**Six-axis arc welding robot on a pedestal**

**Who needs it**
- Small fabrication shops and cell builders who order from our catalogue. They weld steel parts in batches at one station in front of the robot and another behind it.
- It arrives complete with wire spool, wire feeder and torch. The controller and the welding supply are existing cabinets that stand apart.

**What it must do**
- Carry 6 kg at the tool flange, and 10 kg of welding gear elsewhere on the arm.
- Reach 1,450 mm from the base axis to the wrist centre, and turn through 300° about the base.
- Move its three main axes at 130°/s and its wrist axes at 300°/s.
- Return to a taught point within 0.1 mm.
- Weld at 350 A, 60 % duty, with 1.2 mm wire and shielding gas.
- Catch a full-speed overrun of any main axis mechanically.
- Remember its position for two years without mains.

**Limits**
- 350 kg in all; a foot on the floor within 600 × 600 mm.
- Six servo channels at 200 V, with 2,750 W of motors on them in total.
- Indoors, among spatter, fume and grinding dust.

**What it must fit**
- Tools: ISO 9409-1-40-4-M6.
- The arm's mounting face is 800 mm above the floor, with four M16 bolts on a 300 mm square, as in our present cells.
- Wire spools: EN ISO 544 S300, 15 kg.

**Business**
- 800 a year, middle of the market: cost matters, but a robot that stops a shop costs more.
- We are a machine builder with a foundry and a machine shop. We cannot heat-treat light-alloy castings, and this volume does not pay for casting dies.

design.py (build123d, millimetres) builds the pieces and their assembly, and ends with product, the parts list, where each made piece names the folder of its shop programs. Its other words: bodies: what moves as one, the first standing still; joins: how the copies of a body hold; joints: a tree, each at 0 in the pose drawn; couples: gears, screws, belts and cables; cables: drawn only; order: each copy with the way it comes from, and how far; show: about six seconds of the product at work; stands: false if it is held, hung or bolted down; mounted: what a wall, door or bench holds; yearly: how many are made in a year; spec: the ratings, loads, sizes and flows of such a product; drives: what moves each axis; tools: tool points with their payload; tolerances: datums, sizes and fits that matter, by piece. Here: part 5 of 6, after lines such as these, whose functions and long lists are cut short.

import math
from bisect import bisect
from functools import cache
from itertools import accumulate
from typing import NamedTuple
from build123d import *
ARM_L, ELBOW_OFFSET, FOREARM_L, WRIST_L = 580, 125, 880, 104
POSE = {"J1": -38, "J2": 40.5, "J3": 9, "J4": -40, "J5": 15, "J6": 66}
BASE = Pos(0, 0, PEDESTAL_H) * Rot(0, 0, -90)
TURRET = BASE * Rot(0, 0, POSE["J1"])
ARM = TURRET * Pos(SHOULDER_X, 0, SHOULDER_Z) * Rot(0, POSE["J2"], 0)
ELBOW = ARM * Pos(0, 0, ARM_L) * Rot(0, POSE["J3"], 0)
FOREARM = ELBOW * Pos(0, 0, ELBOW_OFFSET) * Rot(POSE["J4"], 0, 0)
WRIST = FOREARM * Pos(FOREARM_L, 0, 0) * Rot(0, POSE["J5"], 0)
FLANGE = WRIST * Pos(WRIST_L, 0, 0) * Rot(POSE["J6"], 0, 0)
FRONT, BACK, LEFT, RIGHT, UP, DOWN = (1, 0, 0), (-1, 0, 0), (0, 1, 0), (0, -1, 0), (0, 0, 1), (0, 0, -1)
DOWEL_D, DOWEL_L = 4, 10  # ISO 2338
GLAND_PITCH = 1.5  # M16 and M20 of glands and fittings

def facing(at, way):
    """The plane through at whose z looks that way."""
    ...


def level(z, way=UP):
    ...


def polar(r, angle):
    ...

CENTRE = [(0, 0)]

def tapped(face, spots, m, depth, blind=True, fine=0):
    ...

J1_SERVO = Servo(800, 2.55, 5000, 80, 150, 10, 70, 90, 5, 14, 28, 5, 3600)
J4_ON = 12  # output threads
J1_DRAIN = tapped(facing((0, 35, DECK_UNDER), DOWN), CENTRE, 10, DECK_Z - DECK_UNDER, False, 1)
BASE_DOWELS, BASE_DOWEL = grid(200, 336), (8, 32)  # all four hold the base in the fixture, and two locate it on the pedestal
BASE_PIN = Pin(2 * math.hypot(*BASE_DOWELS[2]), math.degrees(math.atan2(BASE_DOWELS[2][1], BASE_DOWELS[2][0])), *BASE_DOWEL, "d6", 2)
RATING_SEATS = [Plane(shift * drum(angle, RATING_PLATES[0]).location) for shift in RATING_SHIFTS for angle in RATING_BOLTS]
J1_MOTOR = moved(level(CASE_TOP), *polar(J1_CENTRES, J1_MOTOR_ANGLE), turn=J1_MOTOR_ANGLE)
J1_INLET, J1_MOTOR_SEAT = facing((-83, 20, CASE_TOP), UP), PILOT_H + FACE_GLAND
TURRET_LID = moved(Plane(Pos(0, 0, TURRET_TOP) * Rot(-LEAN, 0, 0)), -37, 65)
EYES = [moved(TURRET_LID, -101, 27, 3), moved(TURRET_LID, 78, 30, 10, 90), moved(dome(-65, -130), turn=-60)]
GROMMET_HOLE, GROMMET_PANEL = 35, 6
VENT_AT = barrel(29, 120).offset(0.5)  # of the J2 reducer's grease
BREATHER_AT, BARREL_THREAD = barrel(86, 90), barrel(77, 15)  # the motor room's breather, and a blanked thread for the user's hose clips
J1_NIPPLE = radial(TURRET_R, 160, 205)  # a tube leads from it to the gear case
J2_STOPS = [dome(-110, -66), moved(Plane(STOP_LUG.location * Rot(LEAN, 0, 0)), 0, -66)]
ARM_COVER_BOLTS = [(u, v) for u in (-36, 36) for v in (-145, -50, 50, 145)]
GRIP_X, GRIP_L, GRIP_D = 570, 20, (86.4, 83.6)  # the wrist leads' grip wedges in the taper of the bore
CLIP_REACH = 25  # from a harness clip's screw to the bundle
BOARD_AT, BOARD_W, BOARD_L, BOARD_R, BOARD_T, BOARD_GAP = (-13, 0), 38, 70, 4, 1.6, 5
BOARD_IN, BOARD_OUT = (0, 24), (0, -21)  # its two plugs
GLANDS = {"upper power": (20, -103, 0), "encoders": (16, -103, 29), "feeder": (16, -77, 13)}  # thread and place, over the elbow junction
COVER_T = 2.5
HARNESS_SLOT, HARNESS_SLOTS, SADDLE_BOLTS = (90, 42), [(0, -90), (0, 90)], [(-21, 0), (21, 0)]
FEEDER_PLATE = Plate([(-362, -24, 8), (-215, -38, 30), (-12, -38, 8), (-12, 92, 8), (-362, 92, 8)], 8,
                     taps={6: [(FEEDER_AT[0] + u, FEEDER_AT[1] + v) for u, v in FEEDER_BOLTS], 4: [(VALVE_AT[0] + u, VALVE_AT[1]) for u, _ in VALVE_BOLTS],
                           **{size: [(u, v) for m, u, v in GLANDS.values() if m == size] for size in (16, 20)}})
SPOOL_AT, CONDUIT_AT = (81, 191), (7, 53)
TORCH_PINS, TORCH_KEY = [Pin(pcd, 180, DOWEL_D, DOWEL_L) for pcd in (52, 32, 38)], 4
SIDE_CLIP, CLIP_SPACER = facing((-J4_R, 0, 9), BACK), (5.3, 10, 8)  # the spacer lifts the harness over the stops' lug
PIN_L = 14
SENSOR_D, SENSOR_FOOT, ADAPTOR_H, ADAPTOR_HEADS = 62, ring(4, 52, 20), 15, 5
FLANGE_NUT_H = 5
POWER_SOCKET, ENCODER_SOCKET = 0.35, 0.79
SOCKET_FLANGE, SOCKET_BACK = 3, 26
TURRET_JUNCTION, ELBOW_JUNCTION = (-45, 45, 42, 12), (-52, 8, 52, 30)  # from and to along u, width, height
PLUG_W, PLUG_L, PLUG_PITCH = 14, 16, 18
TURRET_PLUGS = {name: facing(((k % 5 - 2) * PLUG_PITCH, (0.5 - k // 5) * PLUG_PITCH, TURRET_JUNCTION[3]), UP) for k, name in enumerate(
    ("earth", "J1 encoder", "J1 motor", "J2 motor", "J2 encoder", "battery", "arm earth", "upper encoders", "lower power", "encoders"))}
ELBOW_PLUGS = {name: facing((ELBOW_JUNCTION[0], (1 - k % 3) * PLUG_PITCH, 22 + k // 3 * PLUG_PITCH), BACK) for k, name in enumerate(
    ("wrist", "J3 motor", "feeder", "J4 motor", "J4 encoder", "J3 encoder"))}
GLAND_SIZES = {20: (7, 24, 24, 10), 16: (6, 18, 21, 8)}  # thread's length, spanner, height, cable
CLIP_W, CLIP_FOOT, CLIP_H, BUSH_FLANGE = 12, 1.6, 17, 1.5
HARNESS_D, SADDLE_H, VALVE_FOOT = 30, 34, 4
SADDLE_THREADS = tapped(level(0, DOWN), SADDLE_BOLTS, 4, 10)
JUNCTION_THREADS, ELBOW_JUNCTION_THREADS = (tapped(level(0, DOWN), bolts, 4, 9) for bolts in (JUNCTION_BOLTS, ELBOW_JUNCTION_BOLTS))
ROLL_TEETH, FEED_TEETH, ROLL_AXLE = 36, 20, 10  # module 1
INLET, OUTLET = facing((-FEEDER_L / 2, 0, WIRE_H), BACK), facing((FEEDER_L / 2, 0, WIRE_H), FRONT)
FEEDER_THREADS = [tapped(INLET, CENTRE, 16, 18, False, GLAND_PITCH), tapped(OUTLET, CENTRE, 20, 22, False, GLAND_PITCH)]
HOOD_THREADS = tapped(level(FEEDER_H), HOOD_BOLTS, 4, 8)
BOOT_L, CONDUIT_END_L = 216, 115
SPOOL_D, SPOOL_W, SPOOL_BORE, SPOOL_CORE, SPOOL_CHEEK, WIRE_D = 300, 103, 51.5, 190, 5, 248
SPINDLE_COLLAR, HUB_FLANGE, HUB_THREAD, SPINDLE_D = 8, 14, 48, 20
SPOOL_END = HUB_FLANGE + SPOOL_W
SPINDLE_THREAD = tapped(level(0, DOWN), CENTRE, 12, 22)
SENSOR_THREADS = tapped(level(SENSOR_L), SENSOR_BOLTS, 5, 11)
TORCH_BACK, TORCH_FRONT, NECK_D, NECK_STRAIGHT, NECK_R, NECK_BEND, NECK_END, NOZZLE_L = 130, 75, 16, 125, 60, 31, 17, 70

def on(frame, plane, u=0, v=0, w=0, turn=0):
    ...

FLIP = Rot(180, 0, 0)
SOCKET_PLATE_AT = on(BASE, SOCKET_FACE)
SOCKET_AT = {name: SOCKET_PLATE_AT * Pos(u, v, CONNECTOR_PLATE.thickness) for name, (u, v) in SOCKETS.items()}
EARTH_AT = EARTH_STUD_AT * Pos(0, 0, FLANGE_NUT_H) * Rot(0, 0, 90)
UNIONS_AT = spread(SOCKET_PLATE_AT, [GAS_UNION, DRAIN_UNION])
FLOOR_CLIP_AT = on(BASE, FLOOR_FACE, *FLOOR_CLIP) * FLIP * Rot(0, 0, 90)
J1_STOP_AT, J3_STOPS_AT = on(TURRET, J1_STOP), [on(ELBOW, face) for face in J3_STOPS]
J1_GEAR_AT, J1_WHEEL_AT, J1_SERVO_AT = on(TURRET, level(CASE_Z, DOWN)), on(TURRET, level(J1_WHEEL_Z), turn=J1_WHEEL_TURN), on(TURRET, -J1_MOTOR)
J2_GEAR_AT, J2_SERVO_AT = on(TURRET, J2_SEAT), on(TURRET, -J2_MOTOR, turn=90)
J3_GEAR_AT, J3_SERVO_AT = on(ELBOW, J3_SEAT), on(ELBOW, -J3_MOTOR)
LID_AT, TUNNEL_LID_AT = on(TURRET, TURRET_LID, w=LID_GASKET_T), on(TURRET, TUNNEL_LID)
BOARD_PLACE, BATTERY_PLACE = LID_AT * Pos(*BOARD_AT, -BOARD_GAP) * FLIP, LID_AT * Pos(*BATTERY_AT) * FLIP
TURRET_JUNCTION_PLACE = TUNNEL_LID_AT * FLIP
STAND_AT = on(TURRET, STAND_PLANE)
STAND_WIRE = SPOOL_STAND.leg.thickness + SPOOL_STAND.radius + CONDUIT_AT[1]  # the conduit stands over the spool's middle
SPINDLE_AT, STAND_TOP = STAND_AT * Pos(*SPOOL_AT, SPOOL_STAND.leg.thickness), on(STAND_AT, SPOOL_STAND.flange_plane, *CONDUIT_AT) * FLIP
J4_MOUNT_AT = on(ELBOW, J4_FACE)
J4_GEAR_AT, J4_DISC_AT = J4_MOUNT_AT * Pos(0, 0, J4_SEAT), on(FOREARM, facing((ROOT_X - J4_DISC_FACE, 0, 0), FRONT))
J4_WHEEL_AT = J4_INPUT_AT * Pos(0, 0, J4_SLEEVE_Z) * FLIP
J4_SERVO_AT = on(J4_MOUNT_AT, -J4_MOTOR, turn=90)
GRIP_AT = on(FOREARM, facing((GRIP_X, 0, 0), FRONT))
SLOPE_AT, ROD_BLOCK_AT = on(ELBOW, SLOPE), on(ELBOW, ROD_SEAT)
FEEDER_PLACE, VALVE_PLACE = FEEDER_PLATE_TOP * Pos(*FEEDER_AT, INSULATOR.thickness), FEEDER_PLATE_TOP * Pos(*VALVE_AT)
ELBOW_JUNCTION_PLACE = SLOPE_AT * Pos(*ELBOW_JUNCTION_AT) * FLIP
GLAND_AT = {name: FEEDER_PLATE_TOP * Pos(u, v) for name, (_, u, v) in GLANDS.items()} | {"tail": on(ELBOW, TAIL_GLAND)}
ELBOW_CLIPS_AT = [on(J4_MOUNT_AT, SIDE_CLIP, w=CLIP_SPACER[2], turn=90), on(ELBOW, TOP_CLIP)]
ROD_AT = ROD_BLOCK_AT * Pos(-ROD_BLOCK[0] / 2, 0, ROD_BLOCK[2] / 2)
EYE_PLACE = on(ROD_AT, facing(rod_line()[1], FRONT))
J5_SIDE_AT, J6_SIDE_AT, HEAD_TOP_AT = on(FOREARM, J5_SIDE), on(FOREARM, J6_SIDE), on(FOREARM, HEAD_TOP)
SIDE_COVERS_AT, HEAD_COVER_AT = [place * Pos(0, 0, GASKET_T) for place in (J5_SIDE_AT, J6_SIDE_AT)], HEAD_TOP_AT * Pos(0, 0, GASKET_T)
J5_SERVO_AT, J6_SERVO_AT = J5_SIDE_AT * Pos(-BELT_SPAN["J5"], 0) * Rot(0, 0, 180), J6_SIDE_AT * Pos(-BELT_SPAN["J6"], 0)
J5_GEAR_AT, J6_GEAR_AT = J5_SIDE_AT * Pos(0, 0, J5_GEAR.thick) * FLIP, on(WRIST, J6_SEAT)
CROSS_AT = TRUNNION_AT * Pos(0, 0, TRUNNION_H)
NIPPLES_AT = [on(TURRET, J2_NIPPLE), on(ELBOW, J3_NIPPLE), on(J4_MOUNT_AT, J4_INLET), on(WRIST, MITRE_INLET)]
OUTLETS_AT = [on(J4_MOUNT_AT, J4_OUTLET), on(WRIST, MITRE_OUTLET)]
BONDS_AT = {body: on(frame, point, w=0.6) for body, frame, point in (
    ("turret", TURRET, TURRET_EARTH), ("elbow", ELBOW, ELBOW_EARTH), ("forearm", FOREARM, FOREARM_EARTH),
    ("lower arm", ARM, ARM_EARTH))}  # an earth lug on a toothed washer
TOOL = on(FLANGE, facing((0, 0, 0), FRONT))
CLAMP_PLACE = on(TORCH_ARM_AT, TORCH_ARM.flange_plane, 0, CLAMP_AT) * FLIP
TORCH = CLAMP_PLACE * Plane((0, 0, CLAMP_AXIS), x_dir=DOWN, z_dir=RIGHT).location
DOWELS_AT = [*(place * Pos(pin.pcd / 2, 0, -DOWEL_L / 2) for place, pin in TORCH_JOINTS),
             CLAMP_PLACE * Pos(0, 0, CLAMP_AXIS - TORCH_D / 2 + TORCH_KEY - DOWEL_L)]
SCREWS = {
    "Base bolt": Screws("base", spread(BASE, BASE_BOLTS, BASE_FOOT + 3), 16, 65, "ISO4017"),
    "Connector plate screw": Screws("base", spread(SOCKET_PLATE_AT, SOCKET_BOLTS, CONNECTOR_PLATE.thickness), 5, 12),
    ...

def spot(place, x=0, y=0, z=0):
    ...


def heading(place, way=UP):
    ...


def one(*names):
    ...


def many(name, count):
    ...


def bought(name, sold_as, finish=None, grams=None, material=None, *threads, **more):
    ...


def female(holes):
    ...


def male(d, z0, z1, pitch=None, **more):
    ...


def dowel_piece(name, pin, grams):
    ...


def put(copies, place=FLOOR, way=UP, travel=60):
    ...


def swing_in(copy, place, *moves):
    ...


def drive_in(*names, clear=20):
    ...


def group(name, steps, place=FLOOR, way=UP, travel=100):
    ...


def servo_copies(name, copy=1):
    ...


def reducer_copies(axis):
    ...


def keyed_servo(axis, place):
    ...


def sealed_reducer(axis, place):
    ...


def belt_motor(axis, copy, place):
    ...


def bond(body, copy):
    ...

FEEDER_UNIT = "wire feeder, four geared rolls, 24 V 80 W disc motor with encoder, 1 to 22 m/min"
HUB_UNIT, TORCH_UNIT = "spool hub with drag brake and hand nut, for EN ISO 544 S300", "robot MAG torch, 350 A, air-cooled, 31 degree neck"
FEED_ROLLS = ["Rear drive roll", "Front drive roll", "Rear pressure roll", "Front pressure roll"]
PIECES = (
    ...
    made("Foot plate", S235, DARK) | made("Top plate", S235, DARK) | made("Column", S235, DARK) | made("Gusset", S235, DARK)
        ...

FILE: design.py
    | bought("Gas union", "bulkhead push-in union M16x1.5, 8 mm tube, 10 bar", "nickel", 35, "brass", male(16, 0, -22, 1.5))
    | bought("Union nut", "ISO4035 M16x1.5")
    | bought("Power gland", "split brass cable gland M20 x 1.5, cable 7 to 13 mm, IP66", "nickel", 29, "brass", male(20, 0, -GLAND_SIZES[20][0], GLAND_PITCH))
    | bought("Signal gland", "split brass cable gland M16 x 1.5, cable 5 to 9 mm, IP66", "nickel", 16, "brass", male(16, 0, -GLAND_SIZES[16][0], GLAND_PITCH))
    | bought("Harness clip", f"rubber-lined cable clamp DIN 3016, {HARNESS_D} x {CLIP_W}, for M5", "blackened steel", 18, "steel")
    | bought("Turret grommet", f"split rubber grommet for a {GROMMET_HOLE} mm hole, {GROMMET_HOLE} x {HARNESS_D}, {GROMMET_PANEL} mm panel", "black rubber", 7,
             "rubber")
    | bought("Slot grommet", f"oval rubber grommet for a {HARNESS_SLOT[0]} x {HARNESS_SLOT[1]} slot, {COVER_T} mm panel", "black rubber", 6, "rubber")
    | bought("Flange nut", "serrated flange nut M5, class 8, zinc plated, DIN 6923", "zinc steel", 2, "steel",
             female(tapped(level(FLANGE_NUT_H), CENTRE, 5, FLANGE_NUT_H)))
    | bought("Harness saddle", f"hinged, padded cable clamp for a {HARNESS_D} bundle, with two M4 inserts", "black plastic", 32, "PP", female(SADDLE_THREADS))
    | bought("Lead grip", "slit foam rubber cable grip, four holes of 5 and one of 3, for an 85 bore", "black rubber", 25, "foam")
    | bought("Earth terminal", "earth lug M5 for 1.5 to 2.5 mm2", "tin", 1, "copper, tinned")
    | bought("Earth washer", "serrated lock washer DIN 6798 A 5.3, pressed flat", "zinc steel", 0.3, "spring steel")
    | bought("Cover washer", "serrated lock washer DIN 6798 A 4.3, pressed flat", "zinc steel", 0.2, "spring steel")
    | bought("Clip spacer", f"aluminium round spacer M5 x {CLIP_SPACER[2]}, plain, outside {CLIP_SPACER[1]}", "aluminium", 1.2, "aluminium")
    | bought("Turret junction", "connector block with ten keyed, latching plugs and two M4 inserts, 90 x 42 x 28, 400 V, 20 A", "grey plastic", 110, "PA6",
             female(JUNCTION_THREADS))
    | bought("Elbow junction", "connector block with six keyed, latching plugs and two M4 inserts, 76 x 52 x 49, 400 V, 15 A", "grey plastic", 120, "PA6",
             female(ELBOW_JUNCTION_THREADS))
    | bought("Battery", "lithium thionyl chloride pack 3.6 V, 5.2 Ah, not rechargeable, with lugs and plug", "#5a3d8a plastic", 45, "PVC")
    | bought("Board spacer", f"aluminium round spacer M3 x {BOARD_GAP}, plain, outside 6", "aluminium", 0.3, "aluminium")

    | bought("Feeder", FEEDER_UNIT, "#1d2026 paint", 4600, "aluminium", female(HOOD_THREADS), *map(female, FEEDER_THREADS))
    | bought("Feeder hood", FEEDER_UNIT, "#aeb6ba paint", 120, "aluminium") | bought("Feed pinion", FEEDER_UNIT, "steel", 50, "steel")
    | {name: piece for roll in FEED_ROLLS for name, piece in bought(roll, FEEDER_UNIT, "steel", 130, "steel").items()}
    | bought("Torch cable plug", "torch cable power pin M20x1.5 with boot, 350 A", "#8c2026 plastic", 380, "brass", male(20, 0, -20, 1.5))
    | bought("Conduit end", "insulating wire conduit end M16x1.5, with ceramic eye and sleeve", "black plastic", 45, "PA6-GF30", male(16, 0, -16, 1.5))
    | bought("Conduit nut", "ISO4035 M16x1.5")
    | bought("Gas valve", "solenoid gas valve 2/2, 24 V DC, 6 W, shut at rest, for 8 mm tube", "black plastic", 190, "brass")
    | bought("Insulating bush", "insulating shoulder bush for M6, 6.2 x 7.9 x 12, flange 15 x 1.5", "white plastic", 0.6, "PA6-GF30")
    | bought("Feeder washer", "ISO7089 M6")
    | bought("Rod pin", "slotted spring pin ISO 8752 4 x 24, heavy duty, 11.24 kN", "blackened steel", 1.4, "spring steel")
    | bought("Spool spindle", HUB_UNIT, "zinc steel", 420, "steel", female(SPINDLE_THREAD))
    | bought("Spool hub", HUB_UNIT, "black plastic", 190, "PA6", male(HUB_THREAD, SPOOL_END - 1, SPOOL_END + 16, 3))
    | bought("Spool nut", "hand nut M48x3 for a spool hub", "black plastic", 45, "PA6", female(tapped(level(16), CENTRE, HUB_THREAD, 16, fine=3)))
    | bought("Spool", "wire spool EN ISO 544 S300", "black plastic", 750, "PS")
    | bought("Welding wire", "welding wire G3Si1, 1.2 mm, copper-coated, 13 kg left of 15", "copper", 13000, "steel")
    | bought("Shock sensor", "torch shock sensor, 24 V, normally closed contact", "#2a2d31 paint", 620, "aluminium", female(SENSOR_THREADS))
    | bought("Torch body", TORCH_UNIT, "black plastic", 520, "brass") | bought("Torch neck", TORCH_UNIT, "stainless steel", 230, "brass")
    | bought("Gas nozzle", TORCH_UNIT, "copper", 85, "copper") | bought("Contact tip", TORCH_UNIT, "copper", 35, "copper")
    | bought("Flange pin", f"ISO2338 6x{PIN_L}") | bought("Torch dowel", f"ISO2338 {DOWEL_D}x{DOWEL_L}")
    | dowel_piece("Torch diamond pin", TORCH_PINS[0], 0.8) | bought("Adaptor washer", "ISO7089 M6")

    # The anchors are bonded 170 deep in the concrete, which their nuts draw against; only their ends are drawn
    | bought("Anchor", "floor anchor M20, its end above the floor", "zinc steel", 120, "steel", male(20, 0, 50))
    | bought("Anchor washer", "ISO7089 M20") | bought("Anchor nut", "ISO4032 M20")
    | bought("Base washer", "ISO7089 M16") | bought("Base nut washer", "ISO7089 M16") | bought("Base nut", "ISO4032 M16")
    | bought("Base dowel", "ISO2338 {}x{}".format(*BASE_DOWEL)) | dowel_piece("Base diamond pin", BASE_PIN, 8)
    | {name: {"bought": f"{group.standard} M{group.m}x{group.length}"} for name, group in SCREWS.items()})

BODIES = {
    "base": [],
    "turret": [*one("Turret", "Gear case", "J1 reducer case", "J1 O-ring", "J1 seal", "J1 stator", "J1 brake", "J1 encoder", "Vent plug", "Breather",
                    "Grease nipple", "Grease union", "Grease fitting", "Lid gasket",
                    "J2 reducer case", "J2 O-ring", "J2 seal", "J2 stator", "J2 brake", "J2 encoder", "Shoulder cap", "Turret lid", "Battery board", "Battery",
                    "Tunnel lid",
                    "Turret junction", "Spool stand", "Spool spindle", "Conduit end", "Conduit nut", "J1 motor O-ring", "J1 stop sleeve", "J1 stop pad",
                    "J1 stop washer",
                    "Turret grommet"), *many("Eye bolt", len(EYES)), "Earth terminal-2", "Earth washer-1", *many("J2 buffer", 2), *many("Board spacer", 4)],
    "J1 input": one("J1 reducer input", "J1 wheel"),
    "J1 rotor": one("J1 rotor", "J1 key", "J1 pinion", "Pinion washer"),
    "J2 rotor": one("J2 rotor", "J2 key", "J2 reducer input", "J2 sealing ring"),
    "spool": one("Spool hub", "Spool", "Welding wire", "Spool nut"),
    "lower arm": [*one("Lower arm", "J2 reducer output", "J3 reducer output", "J2 hub O-ring", "J3 hub O-ring", "Shoulder cover", "Elbow cover",
                       "Harness cover", "Harness saddle", "Shoulder ring", "Elbow ring"), "Earth terminal-5", "Earth washer-4",
                  *many("Drain plug", 2), *many("Slot grommet", 2), *one("J2 output dowel", "J3 output dowel"),
                  *many("Cover washer", len(ARM_COVER_BOLTS))],
    "elbow": [*one("Elbow housing", "J3 reducer case", "J3 O-ring", "J3 seal", "J3 stator", "J3 brake", "J3 encoder", "Elbow cap", "Power gland",
                   "J4 mount", "J4 reducer case", "J4 motor O-ring", "J4 O-ring", "J4 seal", "J4 stator", "J4 brake", "J4 encoder", "Grease plug",
                   "Clip spacer", "Feeder plate", "Elbow junction", "Feeder",
                   "Feeder hood", "Torch cable plug", "Gas valve",
                   "Rod block", "Cable rod", "Rod pin"), "Grease nipple-2", "Earth terminal-3", "Earth washer-2", "Conduit end-2", "Harness clip-2",
              "Harness clip-3", "Grease nipple-3", *many("Signal gland", 3), *many("J3 buffer", 2), "J3 case dowel-1",
              *many("Insulator", 2), *many("Insulating bush", 4), *many("Feeder washer", 4)],
    "J3 rotor": one("J3 rotor", "J3 key", "J3 reducer input", "J3 sealing ring"),
    "J4 input": one("J4 reducer input", "J4 wheel"),
    "J4 rotor": one("J4 rotor", "J4 pinion"),
    "feed pinion": one("Feed pinion"),
    **{roll: one(roll) for roll in FEED_ROLLS},
    "forearm": [*one("Forearm", "J4 reducer output", "J4 disc", "J4 cable tube", "Lead grip", "Head cover", "J5 belt", "J6 belt", "J5 reducer case",
                     "Fork bearing outer ring", "Fork seal", "Head gasket", "J4 hub O-ring"), *many("Root plate", 4),
                *(copy for name in ("Side cover", "Side gasket", "Belt motor plate", "Wrist stator", "Wrist brake", "Wrist encoder") for copy in many(name, 2)),
                *many("Plate washer", 4),
                *many("J4 output washer", J4_ON), "Earth terminal-4", "Earth washer-3"],
    "J5 rotor": ["Wrist rotor-1", "Pulley-1"],
    "J6 rotor": ["Wrist rotor-2", "Pulley-2"],
    "J5 input": ["J5 reducer input-1", "Pulley-3"],
    "wrist": [*one("Wrist body", "J5 reducer output", "Fork bearing inner ring", "Trunnion", "J6 reducer case", "Wrist nose", "J6 seal"),
              "Grease nipple-4", "Grease plug-2", *many("Cross bearing outer ring", 2)],
    "cross shaft": ["Cross shaft-1", "Pulley-4", "Mitre gear-1", *many("Cross bearing inner ring", 2)],
    "J6 input": ["J6 reducer input-1", "Mitre gear-2"],
    "flange": one("J6 reducer output", "Tool flange", "Flange pin", "Tool adaptor", "Shock sensor", "Torch arm", "Clamp base", "Clamp cap",
                  "Torch body", "Torch neck", "Gas nozzle", "Contact tip") + many("Adaptor washer", 4) + many("Torch dowel", len(DOWELS_AT))
    + many("Torch diamond pin", len(TORCH_PINS)),
}

PEDESTAL_STEPS = [
    {"put": one("Foot plate")}, put(one("Column")), *(put([copy]) for copy in many("Gusset", 4)), put(one("Top plate")),
    put(many("Anchor", 4)), put(many("Anchor washer", 4)), put(many("Anchor nut", 4)), put(one("Base dowel", "Base diamond pin"))]
TURRET_STEPS = [
    *sealed_reducer("J1", J1_GEAR_AT), put(one("J1 wheel")), *drive_in("J1 wheel screw"), put(one("Gear case")), *drive_in("J1 reducer screw"),
    put(one("J1 seal")),
    put(one("Grease fitting", "J1 motor O-ring")), *bond("turret", 1), put(one("Turret"), travel=120), *drive_in("Gear case screw", clear=50),
    *(put(one(f"J1 stop {part}"), J1_STOP_AT) for part in ("sleeve", "pad", "washer")), *drive_in("J1 stop screw"),
    *group("base", [{"put": one("Base")}, put(one("Drain fitting"), way=DOWN, travel=100), put(one("J1 cable tube"), way=DOWN, travel=220),
                    put(["Tube bush-1"], way=DOWN, travel=130)], way=DOWN, travel=120),
    *drive_in("J1 output screw", clear=80), swing_in("Tube bush-2", TURRET, (0, 0, 42), (TURRET_LID.origin.X, TURRET_LID.origin.Y, 0), (0, 0, 300)),
    {"group": "J1 motor", "steps": [*keyed_servo("J1", J1_SERVO_AT), put(one("J1 pinion"), J1_SERVO_AT), put(one("Pinion washer"), J1_SERVO_AT),
                                    *drive_in("J1 shaft screw")]},
    swing_in("@J1 motor", TURRET, (0, 0, 45), (TURRET_LID.origin.X - J1_MOTOR.origin.X, TURRET_LID.origin.Y - J1_MOTOR.origin.Y, 0), (0, 0, 340)),
    *drive_in("J1 motor screw", clear=260)]

CONNECTOR_STEPS = [
    {"put": one("Connector plate")}, put(one("Power socket", "Welding socket", "Gas union", "Drain union", "Signal socket", "Feeder socket"), SOCKET_PLATE_AT),
    *drive_in("Socket screw"),
    put(many("Union nut", 2), SOCKET_PLATE_AT, DOWN), *drive_in("Earth screw"),
    *(put([copy], EARTH_AT) for copy in ("Flange nut-1", "Earth terminal-1", "Flange nut-2"))]
SHOULDER_STEPS = [
    *group("J2 reducer", sealed_reducer("J2", J2_GEAR_AT), J2_GEAR_AT),
    *drive_in("J2 reducer screw"), put(one("J2 seal"), J2_SERVO_AT, DOWN, 140),
    *group("J2 motor", keyed_servo("J2", J2_SERVO_AT), J2_SERVO_AT, DOWN, 180), *drive_in("J2 motor screw", clear=160),
    put(one("J2 sealing ring"), J2_SERVO_AT), *drive_in("J2 shaft screw"),
    put(one("Shoulder cap"), TURRET, LEFT), *drive_in("Shoulder cap screw", clear=50),
    *(put([copy], on(TURRET, stop)) for copy, stop in zip(many("J2 buffer", 2), J2_STOPS)),
    *(put([copy], on(TURRET, eye)) for copy, eye in zip(many("Eye bolt", len(EYES)), EYES)), put(one("Grease union"), on(TURRET, J1_NIPPLE)),
    put(one("Vent plug"), on(TURRET, VENT_AT)), put(one("Breather"), on(TURRET, BREATHER_AT)), *drive_in("Turret blanking screw"),
    put(one("Grease nipple"), TURRET, FRONT), {"put": one("Turret grommet"), "in_place": "opened"},
    *group("lower arm", [{"put": one("Lower arm")}, put(one("J2 output dowel", "J3 output dowel"), ARM, LEFT)], ARM, RIGHT, 140),
    put(one("Shoulder ring"), ARM, RIGHT), *drive_in("J2 output screw", clear=45), *drive_in("Arm blanking screw")]
J4_STEPS = [
    {"put": one("J4 mount")}, put(one("J4 seal", "J4 motor O-ring"), J4_MOUNT_AT, DOWN),
    *group("J4 motor", [{"put": servo_copies("J4")}, put(one("J4 pinion"), J4_SERVO_AT), *drive_in("J4 set screw")], J4_SERVO_AT, DOWN),
    *drive_in("J4 motor screw", clear=120), put(["Grease nipple-3"], NIPPLES_AT[2]), put(one("Grease plug"), OUTLETS_AT[0])]
ELBOW_STEPS = [
    {"put": one("Elbow housing")}, put(one("J3 case dowel"), J3_GEAR_AT),
    *group("J3 reducer", sealed_reducer("J3", J3_GEAR_AT), J3_GEAR_AT), *drive_in("J3 reducer screw"),
    put(one("J3 seal"), J3_SERVO_AT, DOWN, 110),
    *group("J3 motor", keyed_servo("J3", J3_SERVO_AT), J3_SERVO_AT, DOWN, 140), *drive_in("J3 motor screw", clear=140),
    put(one("J3 sealing ring"), J3_SERVO_AT), *drive_in("J3 shaft screw"),
    put(one("Elbow cap"), ELBOW, LEFT), *drive_in("Elbow cap screw", clear=85), put(["Grease nipple-2"], ELBOW, DOWN),
    put(["Signal gland-3"], GLAND_AT["tail"]), *bond("elbow", 2), *(put([copy], place, UP, 20) for copy, place in zip(many("J3 buffer", 2), J3_STOPS_AT)),
    *group("J4 drive", J4_STEPS, J4_MOUNT_AT, UP, 200), *drive_in("J4 mount screw", clear=35),
    *group("J4 reducer", [{"put": reducer_copies("J4")}, {"put": one("J4 O-ring"), "in_place": "opened"}, put(one("J4 wheel"), J4_WHEEL_AT),
                          *drive_in("J4 wheel screw")], J4_GEAR_AT), *drive_in("J4 reducer screw"),
    *group("J4 disc", [{"put": one("J4 disc")}, put(one("J4 cable tube"), J4_DISC_AT, UP, 120), put(one("J4 hub O-ring"), J4_DISC_AT, DOWN, 110)],
           J4_DISC_AT, UP, 110),
    put(many("J4 output washer", J4_ON), J4_DISC_AT), *drive_in("J4 output screw")]
CROSS_STEPS = [
    {"put": one("Cross shaft")}, put(["Cross bearing outer ring-2", "Cross bearing inner ring-2"], CROSS_AT, DOWN),
    *group("fork bearing", [{"put": one("Trunnion")}, put(one("Fork bearing outer ring", "Fork bearing inner ring"), CROSS_AT, DOWN)], CROSS_AT, DOWN, 60),
    put(one("Cross bearing outer ring", "Cross bearing inner ring"), CROSS_AT, DOWN),
    put(one("Mitre gear"), CROSS_AT, DOWN), *drive_in("Cross gear set screw"), put(["Pulley-4"], CROSS_AT),
    *drive_in("Cross pulley set screw")]
FOREARM_STEPS = [
    {"put": one("Forearm")}, put(one("Lead grip"), GRIP_AT, DOWN, 430),
    *group("wrist body", [{"put": one("Wrist body")}, put(["Grease nipple-4"], NIPPLES_AT[3]), put(["Grease plug-2"], OUTLETS_AT[1])], WRIST, FRONT, 110),
    put(reducer_copies("J5"), J5_SIDE_AT), *drive_in("J5 reducer screw"),
    *drive_in("J5 output screw", clear=80),
    put(["Pulley-3"], J5_SIDE_AT), *drive_in("J5 input set screw"), put(one("Fork seal"), J6_SIDE_AT),
    *group("trunnion", CROSS_STEPS, CROSS_AT), *drive_in("Trunnion screw"),
    *group("J6 reducer", [{"put": reducer_copies("J6")}, put(["Mitre gear-2"], J6_GEAR_AT, DOWN), *drive_in("J6 input set screw")], J6_GEAR_AT),
    put(one("Wrist nose"), J6_GEAR_AT), *drive_in("J6 reducer screw"), put(one("J6 seal"), TOOL), put(one("Tool flange"), TOOL), *drive_in("J6 output screw"),
    *belt_motor("J5", 1, J5_SERVO_AT), *belt_motor("J6", 2, J6_SERVO_AT), put(one("J5 belt"), J5_SIDE_AT), put(one("J6 belt"), J6_SIDE_AT), *bond("forearm", 3),
    *(put([f"Side {part}-{k + 1}"], place) for k, place in enumerate(SIDE_COVERS_AT) for part in ("gasket", "cover")),
    *drive_in("Left cover screw", "Right cover screw"), put(one("Head gasket"), HEAD_TOP_AT), put(one("Head cover"), HEAD_TOP_AT), *drive_in("Head cover screw")]
LID_STEPS = [
    put(many("Drain plug", 2), ARM, RIGHT), put(one("Shoulder cover", "Elbow cover"), ARM, RIGHT), *bond("lower arm", 4),
    *group("harness cover", [{"put": one("Harness cover")}, {"put": many("Slot grommet", 2), "in_place": "opened"}, put(one("Harness saddle"), ARM, LEFT),
                             *drive_in("Saddle screw")], ARM, RIGHT),
    put(many("Cover washer", len(ARM_COVER_BOLTS)), ARM, RIGHT), *drive_in("Arm cover screw", "Harness cover screw"),
    put(many("Rating plate", 2), BASE, FRONT), *(put([f"Rating plate screw-{k + 1}"], on(BASE, seat), UP, 20) for k, seat in enumerate(RATING_SEATS)),
    put(one("Lid gasket"), LID_AT),
    *group("turret lid", [{"put": one("Turret lid")}, put(many("Board spacer", 4), BOARD_PLACE), put(one("Battery board", "Battery"), BOARD_PLACE),
                          *drive_in("Board screw", "Battery screw", clear=35)], LID_AT), *drive_in("Turret lid screw"),
    *group("tunnel lid", [{"put": one("Tunnel lid")}, put(one("Turret junction"), TURRET_JUNCTION_PLACE), *drive_in("Turret junction screw")], TUNNEL_LID_AT),
    *drive_in("Tunnel lid screw"),
    *group("connectors", CONNECTOR_STEPS, SOCKET_PLATE_AT), *drive_in("Connector plate screw"),
    *group("box floor", [{"put": one("Box floor")}, put(one("Harness clip")), *drive_in("Floor clip screw"), put(["Flange nut-3"])], way=DOWN),
    *drive_in("Box floor screw"),
    *group("feeder plate", [{"put": one("Feeder plate")}, put(one("Elbow junction"), ELBOW_JUNCTION_PLACE), *drive_in("Elbow junction screw"),
                            put([*one("Power gland"), *many("Signal gland", 2)], SLOPE_AT)], SLOPE_AT), *drive_in("Feeder plate screw"),
    put(one("Clip spacer"), ELBOW_CLIPS_AT[0]), put(["Harness clip-2"], ELBOW_CLIPS_AT[0]), put(["Harness clip-3"], ELBOW_CLIPS_AT[1]),
    *drive_in("Side clip screw", "Top clip screw", clear=45)]
TORCH_DOWELS = [copy for k in (1, 2, 3) for copy in (f"Torch dowel-{k}", f"Torch diamond pin-{k}")] + ["Torch dowel-4"]
WELDING_STEPS = [
    put(one("Rod block"), ROD_BLOCK_AT), *drive_in("Rod block screw"), put(one("Cable rod"), ROD_AT, FRONT, 40), put(one("Rod pin"), ROD_BLOCK_AT),
    *drive_in("Rod set screw"),
    put(one("Gas valve"), SLOPE_AT), *drive_in("Valve screw", clear=60), put(many("Insulator", 2), SLOPE_AT),
    put(one("Feeder", "Feeder hood", "Feed pinion", *FEED_ROLLS), SLOPE_AT), *drive_in("Hood screw", clear=40),
    *(put(many(name, 4), SLOPE_AT, UP, 180) for name in ("Insulating bush", "Feeder washer")), *drive_in("Feeder screw", clear=180),
    put(one("Torch cable plug"), SLOPE_AT, FRONT, 40), put(["Conduit end-2"], SLOPE_AT, BACK),
    put(one("Spool stand"), STAND_AT), *drive_in("Stand screw"), put(one("Spool spindle", "Spool hub"), STAND_AT), *drive_in("Spindle bolt"),
    put(one("Conduit end"), STAND_TOP), put(one("Conduit nut"), STAND_TOP, DOWN, 30),
    *group("spool", [{"put": one("Spool")}, {"put": one("Welding wire"), "in_place": "wound"}], STAND_AT, UP, 140), put(one("Spool nut"), STAND_AT),
    put(one("Flange pin"), TOOL), put(one("Tool adaptor"), TOOL), put(many("Adaptor washer", 4), TOOL), *drive_in("Adaptor screw"),
    put(TORCH_DOWELS[:2], TOOL), put(one("Shock sensor"), TOOL), *drive_in("Sensor screw", clear=30),
    put(TORCH_DOWELS[2:3], TOOL), *group("torch arm", [{"put": one("Torch arm")}, put(TORCH_DOWELS[3:4], TOOL, DOWN)], TOOL, UP, 60),
    *drive_in("Torch arm screw"),
    *group("clamp base", [{"put": one("Clamp base")}, put(TORCH_DOWELS[4:], CLAMP_PLACE, DOWN)], CLAMP_PLACE), *drive_in("Clamp base screw"),
    put(one("Torch body", "Torch neck", "Gas nozzle", "Contact tip"), CLAMP_PLACE), put(one("Clamp cap"), CLAMP_PLACE), *drive_in("Clamp screw")]


# ================================================================ cables
def corners(body, frame, *points):
    return [(body, (frame * Pos(*point)).position) for point in points]


def course(stops, side=None, step=50):
    """(body, plane whose z is the way) along the straights between stops; each corner is rounded as widely as its neighbours allow."""
    legs = [b[1] - a[1] for a, b in zip(stops, stops[1:])]
    turns = [a.get_angle(b) for a, b in zip(legs, legs[1:])]
    tangents = [0, *(math.tan(math.radians(turn / 2)) for turn in turns), 0]
    place = Plane(stops[0][1], x_dir=side, z_dir=legs[0]).location
    run = [(stops[0][0], place)]
    for k, turn in enumerate(turns, 1):
        if turn > 0.5:
            radius = min(legs[n].length / (tangents[n] + tangents[n + 1]) for n in (k - 1, k))
            way, pivot = legs[k - 1].normalized(), legs[k - 1].cross(legs[k]).normalized()
            start = Location(stops[k][1] - way * radius * tangents[k], place.orientation)
            centre, steps = start.position + pivot.cross(way) * radius, math.ceil(turn / step)
            run += [(stops[k][0], Pos(centre) * Location((0, 0, 0), pivot, turn * n / steps) * Pos(-centre) * start) for n in range(steps + 1)]
            place = run[-1][1]
    return run + [(stops[-1][0], Location(stops[-1][1], place.orientation))]


def out_of(body, place, length):
    return corners(body, place, (0, 0, 0), (0, 0, length))


def into(body, place, length):
    return out_of(body, place, length)[::-1]


def after(run, length):
    return out_of(*run[-1], length)


def before(run, length):
    return into(*run[0], -length)


def onward(run, length, stops, step=50):
    """A bundle's next stretch, with its cables lying as they did."""
    return course(after(run, length) + stops, run[-1][1].x_axis.direction, step)


def strand(name, *runs):
    return [(body, place * Pos(*LAY[name])) for run in runs for body, place in run]


def cable(d, finish, *runs):
    stops = [stop for run in runs for stop in run]
    kept = [a for a, b in zip(stops, stops[1:]) if (a[1].position - b[1].position).length > 2] + stops[-1:]
    return {"d": d, "finish": finish, "through": [[body, spot(place), heading(place)] for body, place in kept]}


def socket_back(name, u=0, v=0):
    return SOCKET_AT[name] * Pos(u, v, -SOCKET_BACK) * FLIP


def in_base(start, length, name, lead):
    """From the connector plate into the bundle, and up J1's tube."""
    run = strand(name, J1_RUN)
    return course(out_of("base", start, length) + before(run, lead)) + run


def through_clip(body, place, *distances):
    return corners(body, place, *((CLIP_REACH, y, CLIP_H) for y in distances))


def to_lug(body, place, length):
    return into(body, on(place, facing((17.8, 0, 2.5), FRONT)), length)


def turret_plug(name):
    return on(TURRET_JUNCTION_PLACE, TURRET_PLUGS[name], w=PLUG_L)


def elbow_plug(name):
    return on(ELBOW_JUNCTION_PLACE, ELBOW_PLUGS[name], w=PLUG_L)


def to_socket(body, place, servo, share, length):
    return into(body, on(place, facing((0, 0.65 * servo.frame, -share * servo.length), LEFT)), length)


def turret_lead(name, points, end=()):
    return course(out_of("turret", turret_plug(name), 30) + corners("turret", TURRET, *points) + list(end))


def tower_loop(name, rise, fall):
    """From J1's tube up into the tower, over, down and back to the turret junction."""
    return course(after(strand(name, J1_RUN), 28) + corners("turret", TURRET, (*rise, 361), (*fall, 361), (*fall, 218))
                  + into("turret", turret_plug(name), 50), step=24)


def out_of_turret(name, length, *points):
    """From the turret junction round a loop into the bundle."""
    run = strand(name, EXIT_RUN)
    return turret_lead(name, points, before(run, length)[:1] + before(run, 18))


def service_loop(name, length, *points):
    """From the elbow junction back, down and forward, so that the feeder plate lifts 100 with every lead plugged in, once the tail gland is slack."""
    return course(out_of("elbow", elbow_plug(name), length) + corners("elbow", ELBOW, *points), Vector(heading(ELBOW, LEFT)))


def from_harness(name, length, points, end, lead):
    """One cable from the turret's grommet to its end on the elbow."""
    run = strand(name, EXIT_RUN, SADDLE_RUN, ARM_RUN, ELBOW_RUN)
    return run + course(after(run, length) + corners("elbow", SLOPE_AT, *points) + into("elbow", end, lead))


def through_turret(start, length, name, lead):
    return in_base(start, length, name, lead) + strand(name, TUNNEL_RUN)


def to_gland(name, length, points, lead):
    top = GLAND_AT[name] * Pos(0, 0, GLAND_SIZES[GLANDS[name][0]][2])
    return from_harness(name, length, points, top, lead) + [("elbow", GLAND_AT[name] * Pos(0, 0, -FEEDER_PLATE.thickness - 2) * FLIP)]


def junction_under(u, y):
    return on(SLOPE_AT, facing((u, y, -ELBOW_JUNCTION[3]), DOWN))


def through_j4(y, z):
    """A wrist lead from the elbow junction to the near side of its grip."""
    loop = service_loop("wrist", 38, (-100, -5, 82), (-15, -3, 86), (45, 0, ELBOW_OFFSET), (84, 0, ELBOW_OFFSET))
    return [(body, place * Pos(y, z)) for body, place in loop] + course(corners("forearm", FOREARM, (GRIP_X - 10, y, z), (GRIP_X + GRIP_L, y, z)))[:1]


def beyond_grip(y, z, *points):
    return corners("forearm", FOREARM, (GRIP_X + GRIP_L, y, z), (GRIP_X + GRIP_L + 14, y, z), *points)


def wrist_lead(d, finish, y, z, socket_x, socket_y):
    return cable(d, finish, through_j4(y, z), course(beyond_grip(y, z, (660, socket_y, 23), (socket_x, socket_y, 23))))


# The harness is one bundle from the base to the elbow, and hangs in a loop at J2 and at J3. At J1 its cables lie loose, and none is bent tighter than
# 7.5 diameters, so that they share the turn over the 0.53 m from floor clip to turret grommet: 320 degrees a metre, on cable rated for 360.
# For that the welding lead is three cores. The harness is made and tested with its contacts on, and is laid in through split glands and hinged
# clamps
LAY_R, J1_BEND, J1_BENDS_Z, J1_HEADING = 10, 80, (98, 172), -71
LAY = {"upper power": (0, 0)} | {name: polar(LAY_R, angle) for name, angle in (
    ("welding 1", 30), ("welding 2", 84), ("welding 3", 138), ("feeder", 186), ("gas", 231), ("encoders", 282), ("lower power", 336))}
LAY |= {"upper encoders": LAY["encoders"], "arm earth": LAY["lower power"]}  # from the turret on
WELDING_CORES = [(32, 22, 18, (-55, -26, 74)), (42, 18, 14, (-55, -22, 86)), (32, 22, 16, (-55, 0, 96))]  # straights in the box and on the elbow, and a corner
J1_RUN = course(through_clip("base", FLOOR_CLIP_AT, 6) + corners("base", BASE, (0, 0, J1_BENDS_Z[0] - J1_BEND - 3), (0, 0, J1_BENDS_Z[0])),
                Vector(heading(BASE, LEFT)), 24)
J1_RUN += onward(J1_RUN, 18, corners("turret", TURRET, *((*polar(-2.5, J1_HEADING), J1_BENDS_Z[1] - k) for k in (18, 0))))[-1:]
TUNNEL_RUN = onward(J1_RUN, J1_BEND, corners("turret", TURRET, (*polar(J1_BEND - 2.5, J1_HEADING), J1_BENDS_Z[1] + J1_BEND)), 24)[1:]
TUNNEL_RUN += onward(TUNNEL_RUN, 68, corners("turret", TURRET, (122, -138, 254)))[1:]
EXIT_RUN = onward(TUNNEL_RUN, 36, corners("turret", ARM, (106, -139, -102)))
SADDLE_RUN = onward(EXIT_RUN, 135, corners("lower arm", ARM, (-42, -139, 112)))[-1:]
SADDLE_RUN += onward(SADDLE_RUN, 46, corners("lower arm", ARM, (-80, -135, 198), (-80, -76, 245), (-80, -76, 316)))[1:]
ARM_RUN = onward(SADDLE_RUN, 49, corners("lower arm", ARM, (-80, -135, 415), (-80, -135, 472), (-66, -135, 492)))[1:]
# It crosses the lower arm's plane just behind the J4 mount, the only sector that the arm never sweeps.
ELBOW_RUN = [(body, place * Rot(0, 0, -104)) for body, place in course(
    corners("elbow", ELBOW, (30, -137, -5), (108, -137, 32)) + through_clip("elbow", ELBOW_CLIPS_AT[0], 42, -55)
    + corners("elbow", ELBOW, (118, -50, 227)) + through_clip("elbow", ELBOW_CLIPS_AT[1], 20, -8), Vector(heading(ELBOW, RIGHT)))]
# The torch cable is 1400 long and slides in the rod's eye; the loop beyond the eye has 1030 for a span of 780 at most.
TORCH_RUN = course(out_of("elbow", on(FEEDER_PLACE, OUTLET, w=BOOT_L), 60) + corners("elbow", EYE_PLACE, (-4, -2, -95), (-5, 0, 60))
                   + corners("elbow", ELBOW, (760, 305, 400)) + corners("flange", FLANGE, (-194, 345, 295), (-144, 57, 236))
                   + into("flange", TORCH * Pos(0, 0, -TORCH_BACK) * FLIP, 20), Vector(heading(ELBOW, LEFT)))
SENSOR_RUN = [(body, place * Pos(13.6, 0)) for body, place in TORCH_RUN[2:-4]]
# The conduit is 1790 long, for a span of 1470 at most, and swings out to the left of the arm.
CONDUIT_RUN = course(out_of("turret", STAND_TOP * Pos(0, 0, CONDUIT_END_L), 145) + corners("elbow", ELBOW, (475, 575, 330), (-25, 400, 250), (-330, 170, 165))
                     + into("elbow", on(FEEDER_PLACE, INLET, w=CONDUIT_END_L), 140))
RUBBER, POWER, SIGNAL, HOSE, CONDUIT = "black rubber", "#1b1b1d rubber", "#2b2e31 rubber", "#20242b plastic", "#5a2226 plastic"
GREEN_YELLOW = "green and yellow plastic"

# Rails. All come from the controller or the welding supply, which stand apart, and enter by the sockets in the base.
#   Motors: six servo amplifiers, 200 V three-phase. Rated A (three times as much at peak) and mm2 of the thin-wall ETFE cores:
#   J1 4.7, 1; J2 6.7, 1.5; J3 3.7, 1; J4 1.3, 0.35; J5 and J6 1, 0.35. Each amplifier trips on overload and on its motor's temperature sensor,
#   which the encoder reads and sends with the position. The power socket has 18 poles for phases, 6 for brakes, 2 for their return and 2 for earth.
#   Brakes: 24 V, 2.6 A in all, one relay output each; two cores of 0.35 mm2 in each motor lead.
#   Encoders: 5 V, 0.9 A in all, and one serial pair each to its amplifier. Without mains the 3.6 V pack feeds them 0.2 mA through the battery board.
#   Feeder: 24 V, 5 A from the wire feed amplifier; its encoder 5 V; the gas valve 24 V, 0.25 A from the gas output.
#   Shock sensor: 24 V, 10 mA; its contact is in the stop chain. These four share the feeder cable.
#   Welding: 350 A at 60 % on 3 x 25 mm2 with thin 125 C insulation (400 A in the bundle), through feeder and torch cable to the contact tip;
#   it returns by the work lead. Gas: 3 bar, 20 l/min.
#   The stop buttons on pendant and operating box open the amplifiers' two contactors and drop the brakes.
#   Earth: power socket to the stud on the connector plate; by a core in each power cable to its junction, and from there by a wire of its own
#   to turret, lower arm, elbow and forearm, so that no bearing carries it. Each motor lead has an earth core too.
# Every lead at the turret junction has a loop, so that the tunnel lid comes out by 100 with all of them plugged in. J1's leads reach above the hatch.
# Ways. J1, J2: lower power and encoder cable, turret junction, one lead each. J3 to J6: upper power and encoder cable, elbow junction, one lead each.
#   The feeder cable ends at the elbow junction too, and goes on by the tail gland. The wrist's leads are loose cores in sleeves;
#   they slide in J4's tube and twist over the 0.85 m from the junction's plugs to the grip in the forearm: 210 degrees a metre.
CABLES = [
    # Earth, and the harness
    cable(4, GREEN_YELLOW, course(out_of("base", socket_back("power", 7, -8), 24) + corners("base", BASE, (-293, 0, 106)) + to_lug("base", EARTH_AT, 46))),
    cable(4, GREEN_YELLOW, turret_lead("earth", [(-85, -120, 206), (-125, -75, 206), (-40, -60, 205), (-40, -25, 205)], to_lug("turret", BONDS_AT["turret"], 50))),
    cable(4, GREEN_YELLOW, out_of_turret("arm earth", 56, (35, -60, 224), (35, -14, 224), (66, -14, 264)), strand("arm earth", EXIT_RUN, SADDLE_RUN),
          course(after(strand("arm earth", SADDLE_RUN), 18) + corners("lower arm", ARM, (-150, -70, 334)) + to_lug("lower arm", BONDS_AT["lower arm"], 60))),
    cable(3, GREEN_YELLOW, course(out_of("elbow", junction_under(-100, 35), 12) + corners("elbow", ELBOW, (-45, 58, 128), (-135, 64, 104), (-72, 66, 66))
                                  + to_lug("elbow", BONDS_AT["elbow"], 20))),
    cable(3, GREEN_YELLOW, through_j4(0, 0), course(beyond_grip(0, 0, (650, 12, -24), (684, 20, -24)) + to_lug("forearm", BONDS_AT["forearm"], 10))),
    cable(9, POWER, in_base(socket_back("power", 5, 5), 16, "lower power", 46), tower_loop("lower power", (-3, 23), (107, 106))),
    cable(9, SIGNAL, in_base(socket_back("encoders"), 24, "encoders", 54), tower_loop("encoders", (8, 21), (121, 100))),
    cable(10, POWER, through_turret(socket_back("power", -6, -1), 22, "upper power", 44), to_gland("upper power", 18, [], 70)),
    cable(8, SIGNAL, out_of_turret("upper encoders", 44, (43, -28, 227), (80, -28, 265)), to_gland("encoders", 18, [], 50)),
    *(cable(9, RUBBER, through_turret(socket_back("welding", *polar(6, 48 - 120 * k)), start, f"welding {k + 1}", lead),
            from_harness(f"welding {k + 1}", length, [corner], on(FEEDER_PLACE, OUTLET, -28, -26) * Pos(*polar(5.5, 240 - 120 * k)), 28))
      for k, (start, lead, length, corner) in enumerate(WELDING_CORES)),
    cable(8, HOSE, through_turret(UNIONS_AT[0] * Pos(0, 0, -19) * FLIP, 52, "gas", 16),
          from_harness("gas", 22, [], on(VALVE_PLACE, facing((0, -25, 15), RIGHT)), 23)),
    cable(7, SIGNAL, through_turret(socket_back("feeder"), 30, "feeder", 16), to_gland("feeder", 16, [], 76)),
    # Elbow junction to the feeder, and the J1 grease tubes
    cable(7, SIGNAL, course(out_of("elbow", elbow_plug("feeder"), 30) + into("elbow", GLAND_AT["tail"] * Pos(0, 0, -12) * FLIP, 16))
          + course(out_of("elbow", GLAND_AT["tail"] * Pos(0, 0, 21), 50)
                   + corners("elbow", SLOPE_AT, (-315, 70, -95), (-255, 103, -48), (-205, 103, -12), (-215, 103, 44)))),
    cable(8, "white plastic", course(out_of("base", on(BASE, J1_DRAIN.face, w=21), 32) + into("base", UNIONS_AT[1] * Pos(0, 0, -19) * FLIP, 60))),
    cable(6, "white plastic", course(out_of("turret", on(TURRET, J1_INLET, w=18), 24) + corners("turret", TURRET, (-116, 42, 242))
                                     + into("turret", on(TURRET, J1_NIPPLE, w=-16) * FLIP, 30))),

    # Motor and encoder leads, each with a keyed plug
    cable(7, POWER, turret_lead("J1 motor", [(46, -30, 211), (46, 144, 211), (46, 144, 400), (33, 100, 400)],
                                to_socket("turret", J1_SERVO_AT, J1_SERVO, POWER_SOCKET, 26))),
    cable(5, SIGNAL, turret_lead("J1 encoder", [(34, -30, 211), (34, 140, 211), (34, 140, 420), (24, 95, 420)],
                                 to_socket("turret", J1_SERVO_AT, J1_SERVO, ENCODER_SOCKET, 16))),
    cable(8, POWER, turret_lead("J2 motor", [(59, 146, 211), (59, 146, 270), (59, 146, 330), (52, 108, 375), (52, 108, 430), (88.5, 108, 430)])),
    cable(5, SIGNAL, turret_lead("J2 encoder", [(74, 138, 208), (74, 138, 250), (74, 75, 270), (74, 75, 305), (80, 134, 335), (80, 134, 400), (96, 136, 430),
                                                (96, 168.8, 430)])),
    # Turret junction to battery board, and the pack's lead
    cable(4, SIGNAL, turret_lead("battery", [(-62, -42, 214), (-100, 0, 214), (-112, 110, 214), (-112, 110, 290), (-145, 35, 330), (-105, 50, 390)],
                                 into("turret", BOARD_PLACE * Pos(*BOARD_OUT, BOARD_T), 55))),
    cable(3, "red plastic", course(out_of("turret", BATTERY_PLACE * Pos(0, BOARD_IN[1], 30), 18) + into("turret", BOARD_PLACE * Pos(*BOARD_IN, BOARD_T), 41))),
    cable(6, POWER, service_loop("J3 motor", 60, (-116, 14, 78), (-45, 44, 78), (4, 50, 88), (4, 52, 46), (4, 76.6, 46))),
    cable(5, SIGNAL, service_loop("J3 encoder", 22, (-84, 40, 84), (-45, 64, 68), (40, 66, 68), (40, 66, 100), (-20, 58, 100),
                                  (-20, 56, 47), (-20, 108, 47), (-5, 124, 46), (-5, 138.2, 46))),
    cable(4, POWER, service_loop("J4 motor", 18, (-84, 9, 86), (0, 9, 84), (78, 9, 84), (78, 40, 88), (41, 40, 88), (41, 18.5, 100), (41, 18.5, 119))),
    cable(4, SIGNAL, service_loop("J4 encoder", 20, (-84, 15, 88), (-30, 30, 96), (25, 50, 96), (25, 22, 94), (-12, 18.5, 94), (-12, 18.5, 119))),
    wrist_lead(5, POWER, 4, -4, 736, 13), wrist_lead(4, SIGNAL, -4, 4, 736, -29),  # J5
    wrist_lead(5, POWER, -4, -4, 691, -13), wrist_lead(4, SIGNAL, 4, 4, 691, 28),  # J6

    # Welding wire, its conduit, the torch cable, and the shock sensor's lead along it
    cable(1.2, "copper", course(corners("turret", STAND_AT * Pos(*SPOOL_AT, STAND_WIRE), (*polar(WIRE_D / 2 + 0.6, 168), 0))
                                + into("turret", STAND_TOP * Pos(0, 0, -16) * FLIP, 8))),
    cable(11, CONDUIT, CONDUIT_RUN),
    cable(23, RUBBER, TORCH_RUN),
    cable(4, RUBBER, course(corners("elbow", SLOPE_AT, (-140, 30, 179), (-110, 30, 211), (105, 30, 220), (86, 30, 173)) + before(SENSOR_RUN, 30)), SENSOR_RUN,
          course(after(SENSOR_RUN, 25) + corners("flange", FLANGE, (26, 20, 190), (70, 10, 150), (71, 0, 50), (32, 0, 50), (32, 0, SENSOR_D / 2)))),
    # Gas hose and coil lead between valve and feeder
    cable(8, HOSE, course(out_of("elbow", on(VALVE_PLACE, facing((0, 25, 15), LEFT)), 36)
                          + corners("elbow", SLOPE_AT, (110, 70, 6), (195, 45, 4), (180, -5, 48), (10, 30, 80), (-140, 34, 84)))),
    cable(5, RUBBER, course(corners("elbow", SLOPE_AT, (-53, 72, 49), (110, 70, 46), (195, 72, 42), (185, 48, 70), (30, 55, 78), (-140, 60, 80)))),
]

JOB = [(0.5, (-0.2, -4.3, 6.7, -6.3, -1.8, 6.3), 65), (0.5, (-0.5, -8.6, 13.2, -13.6, -3.4, 13.6), 130), (0.5, (-0.8, -12.8, 19.4, -22.1, -4.6, 22), 195),
       (0.6, (-1.4, -36.6, 29.9, 13.4, 5.1, -15.1), 195), (1.8, (170, -22, 6, 25, 35, -22), 195), (0.5, (170, -0.6, -4.7, 31.4, 27, -33.5), 195),
       (0.5, (167, -2, -2.8, 37.5, 25.2, -27), 260), (0.5, (164.8, -5.8, 3.1, 41.8, 19.7, -18.5), 325), (0.5, (164.3, -10.8, 11.2, 41.8, 11.6, -5.3), 390),
       (0.5, (164, -30, 19, 32, 22, 0), 390)]
SHOW = [{"move": {**dict(zip(POSE, axes)), "wire feed": round(360 * wire / (math.pi * FEED_TEETH)), "spool": round(-360 * wire / (math.pi * WIRE_D))},
         "seconds": seconds, "steady": wire > fed} for (seconds, axes, wire), fed in zip(JOB, [0, *(step[2] for step in JOB)])]

product = {
    "name": "Six-axis arc welding robot on a pedestal",
    "yearly": 800,
    "pieces": PIECES,
    "bodies": {body: copies + [copy for name, screws in SCREWS.items() if screws.body == body for copy in many(name, len(screws.places))]
               for body, copies in BODIES.items()},
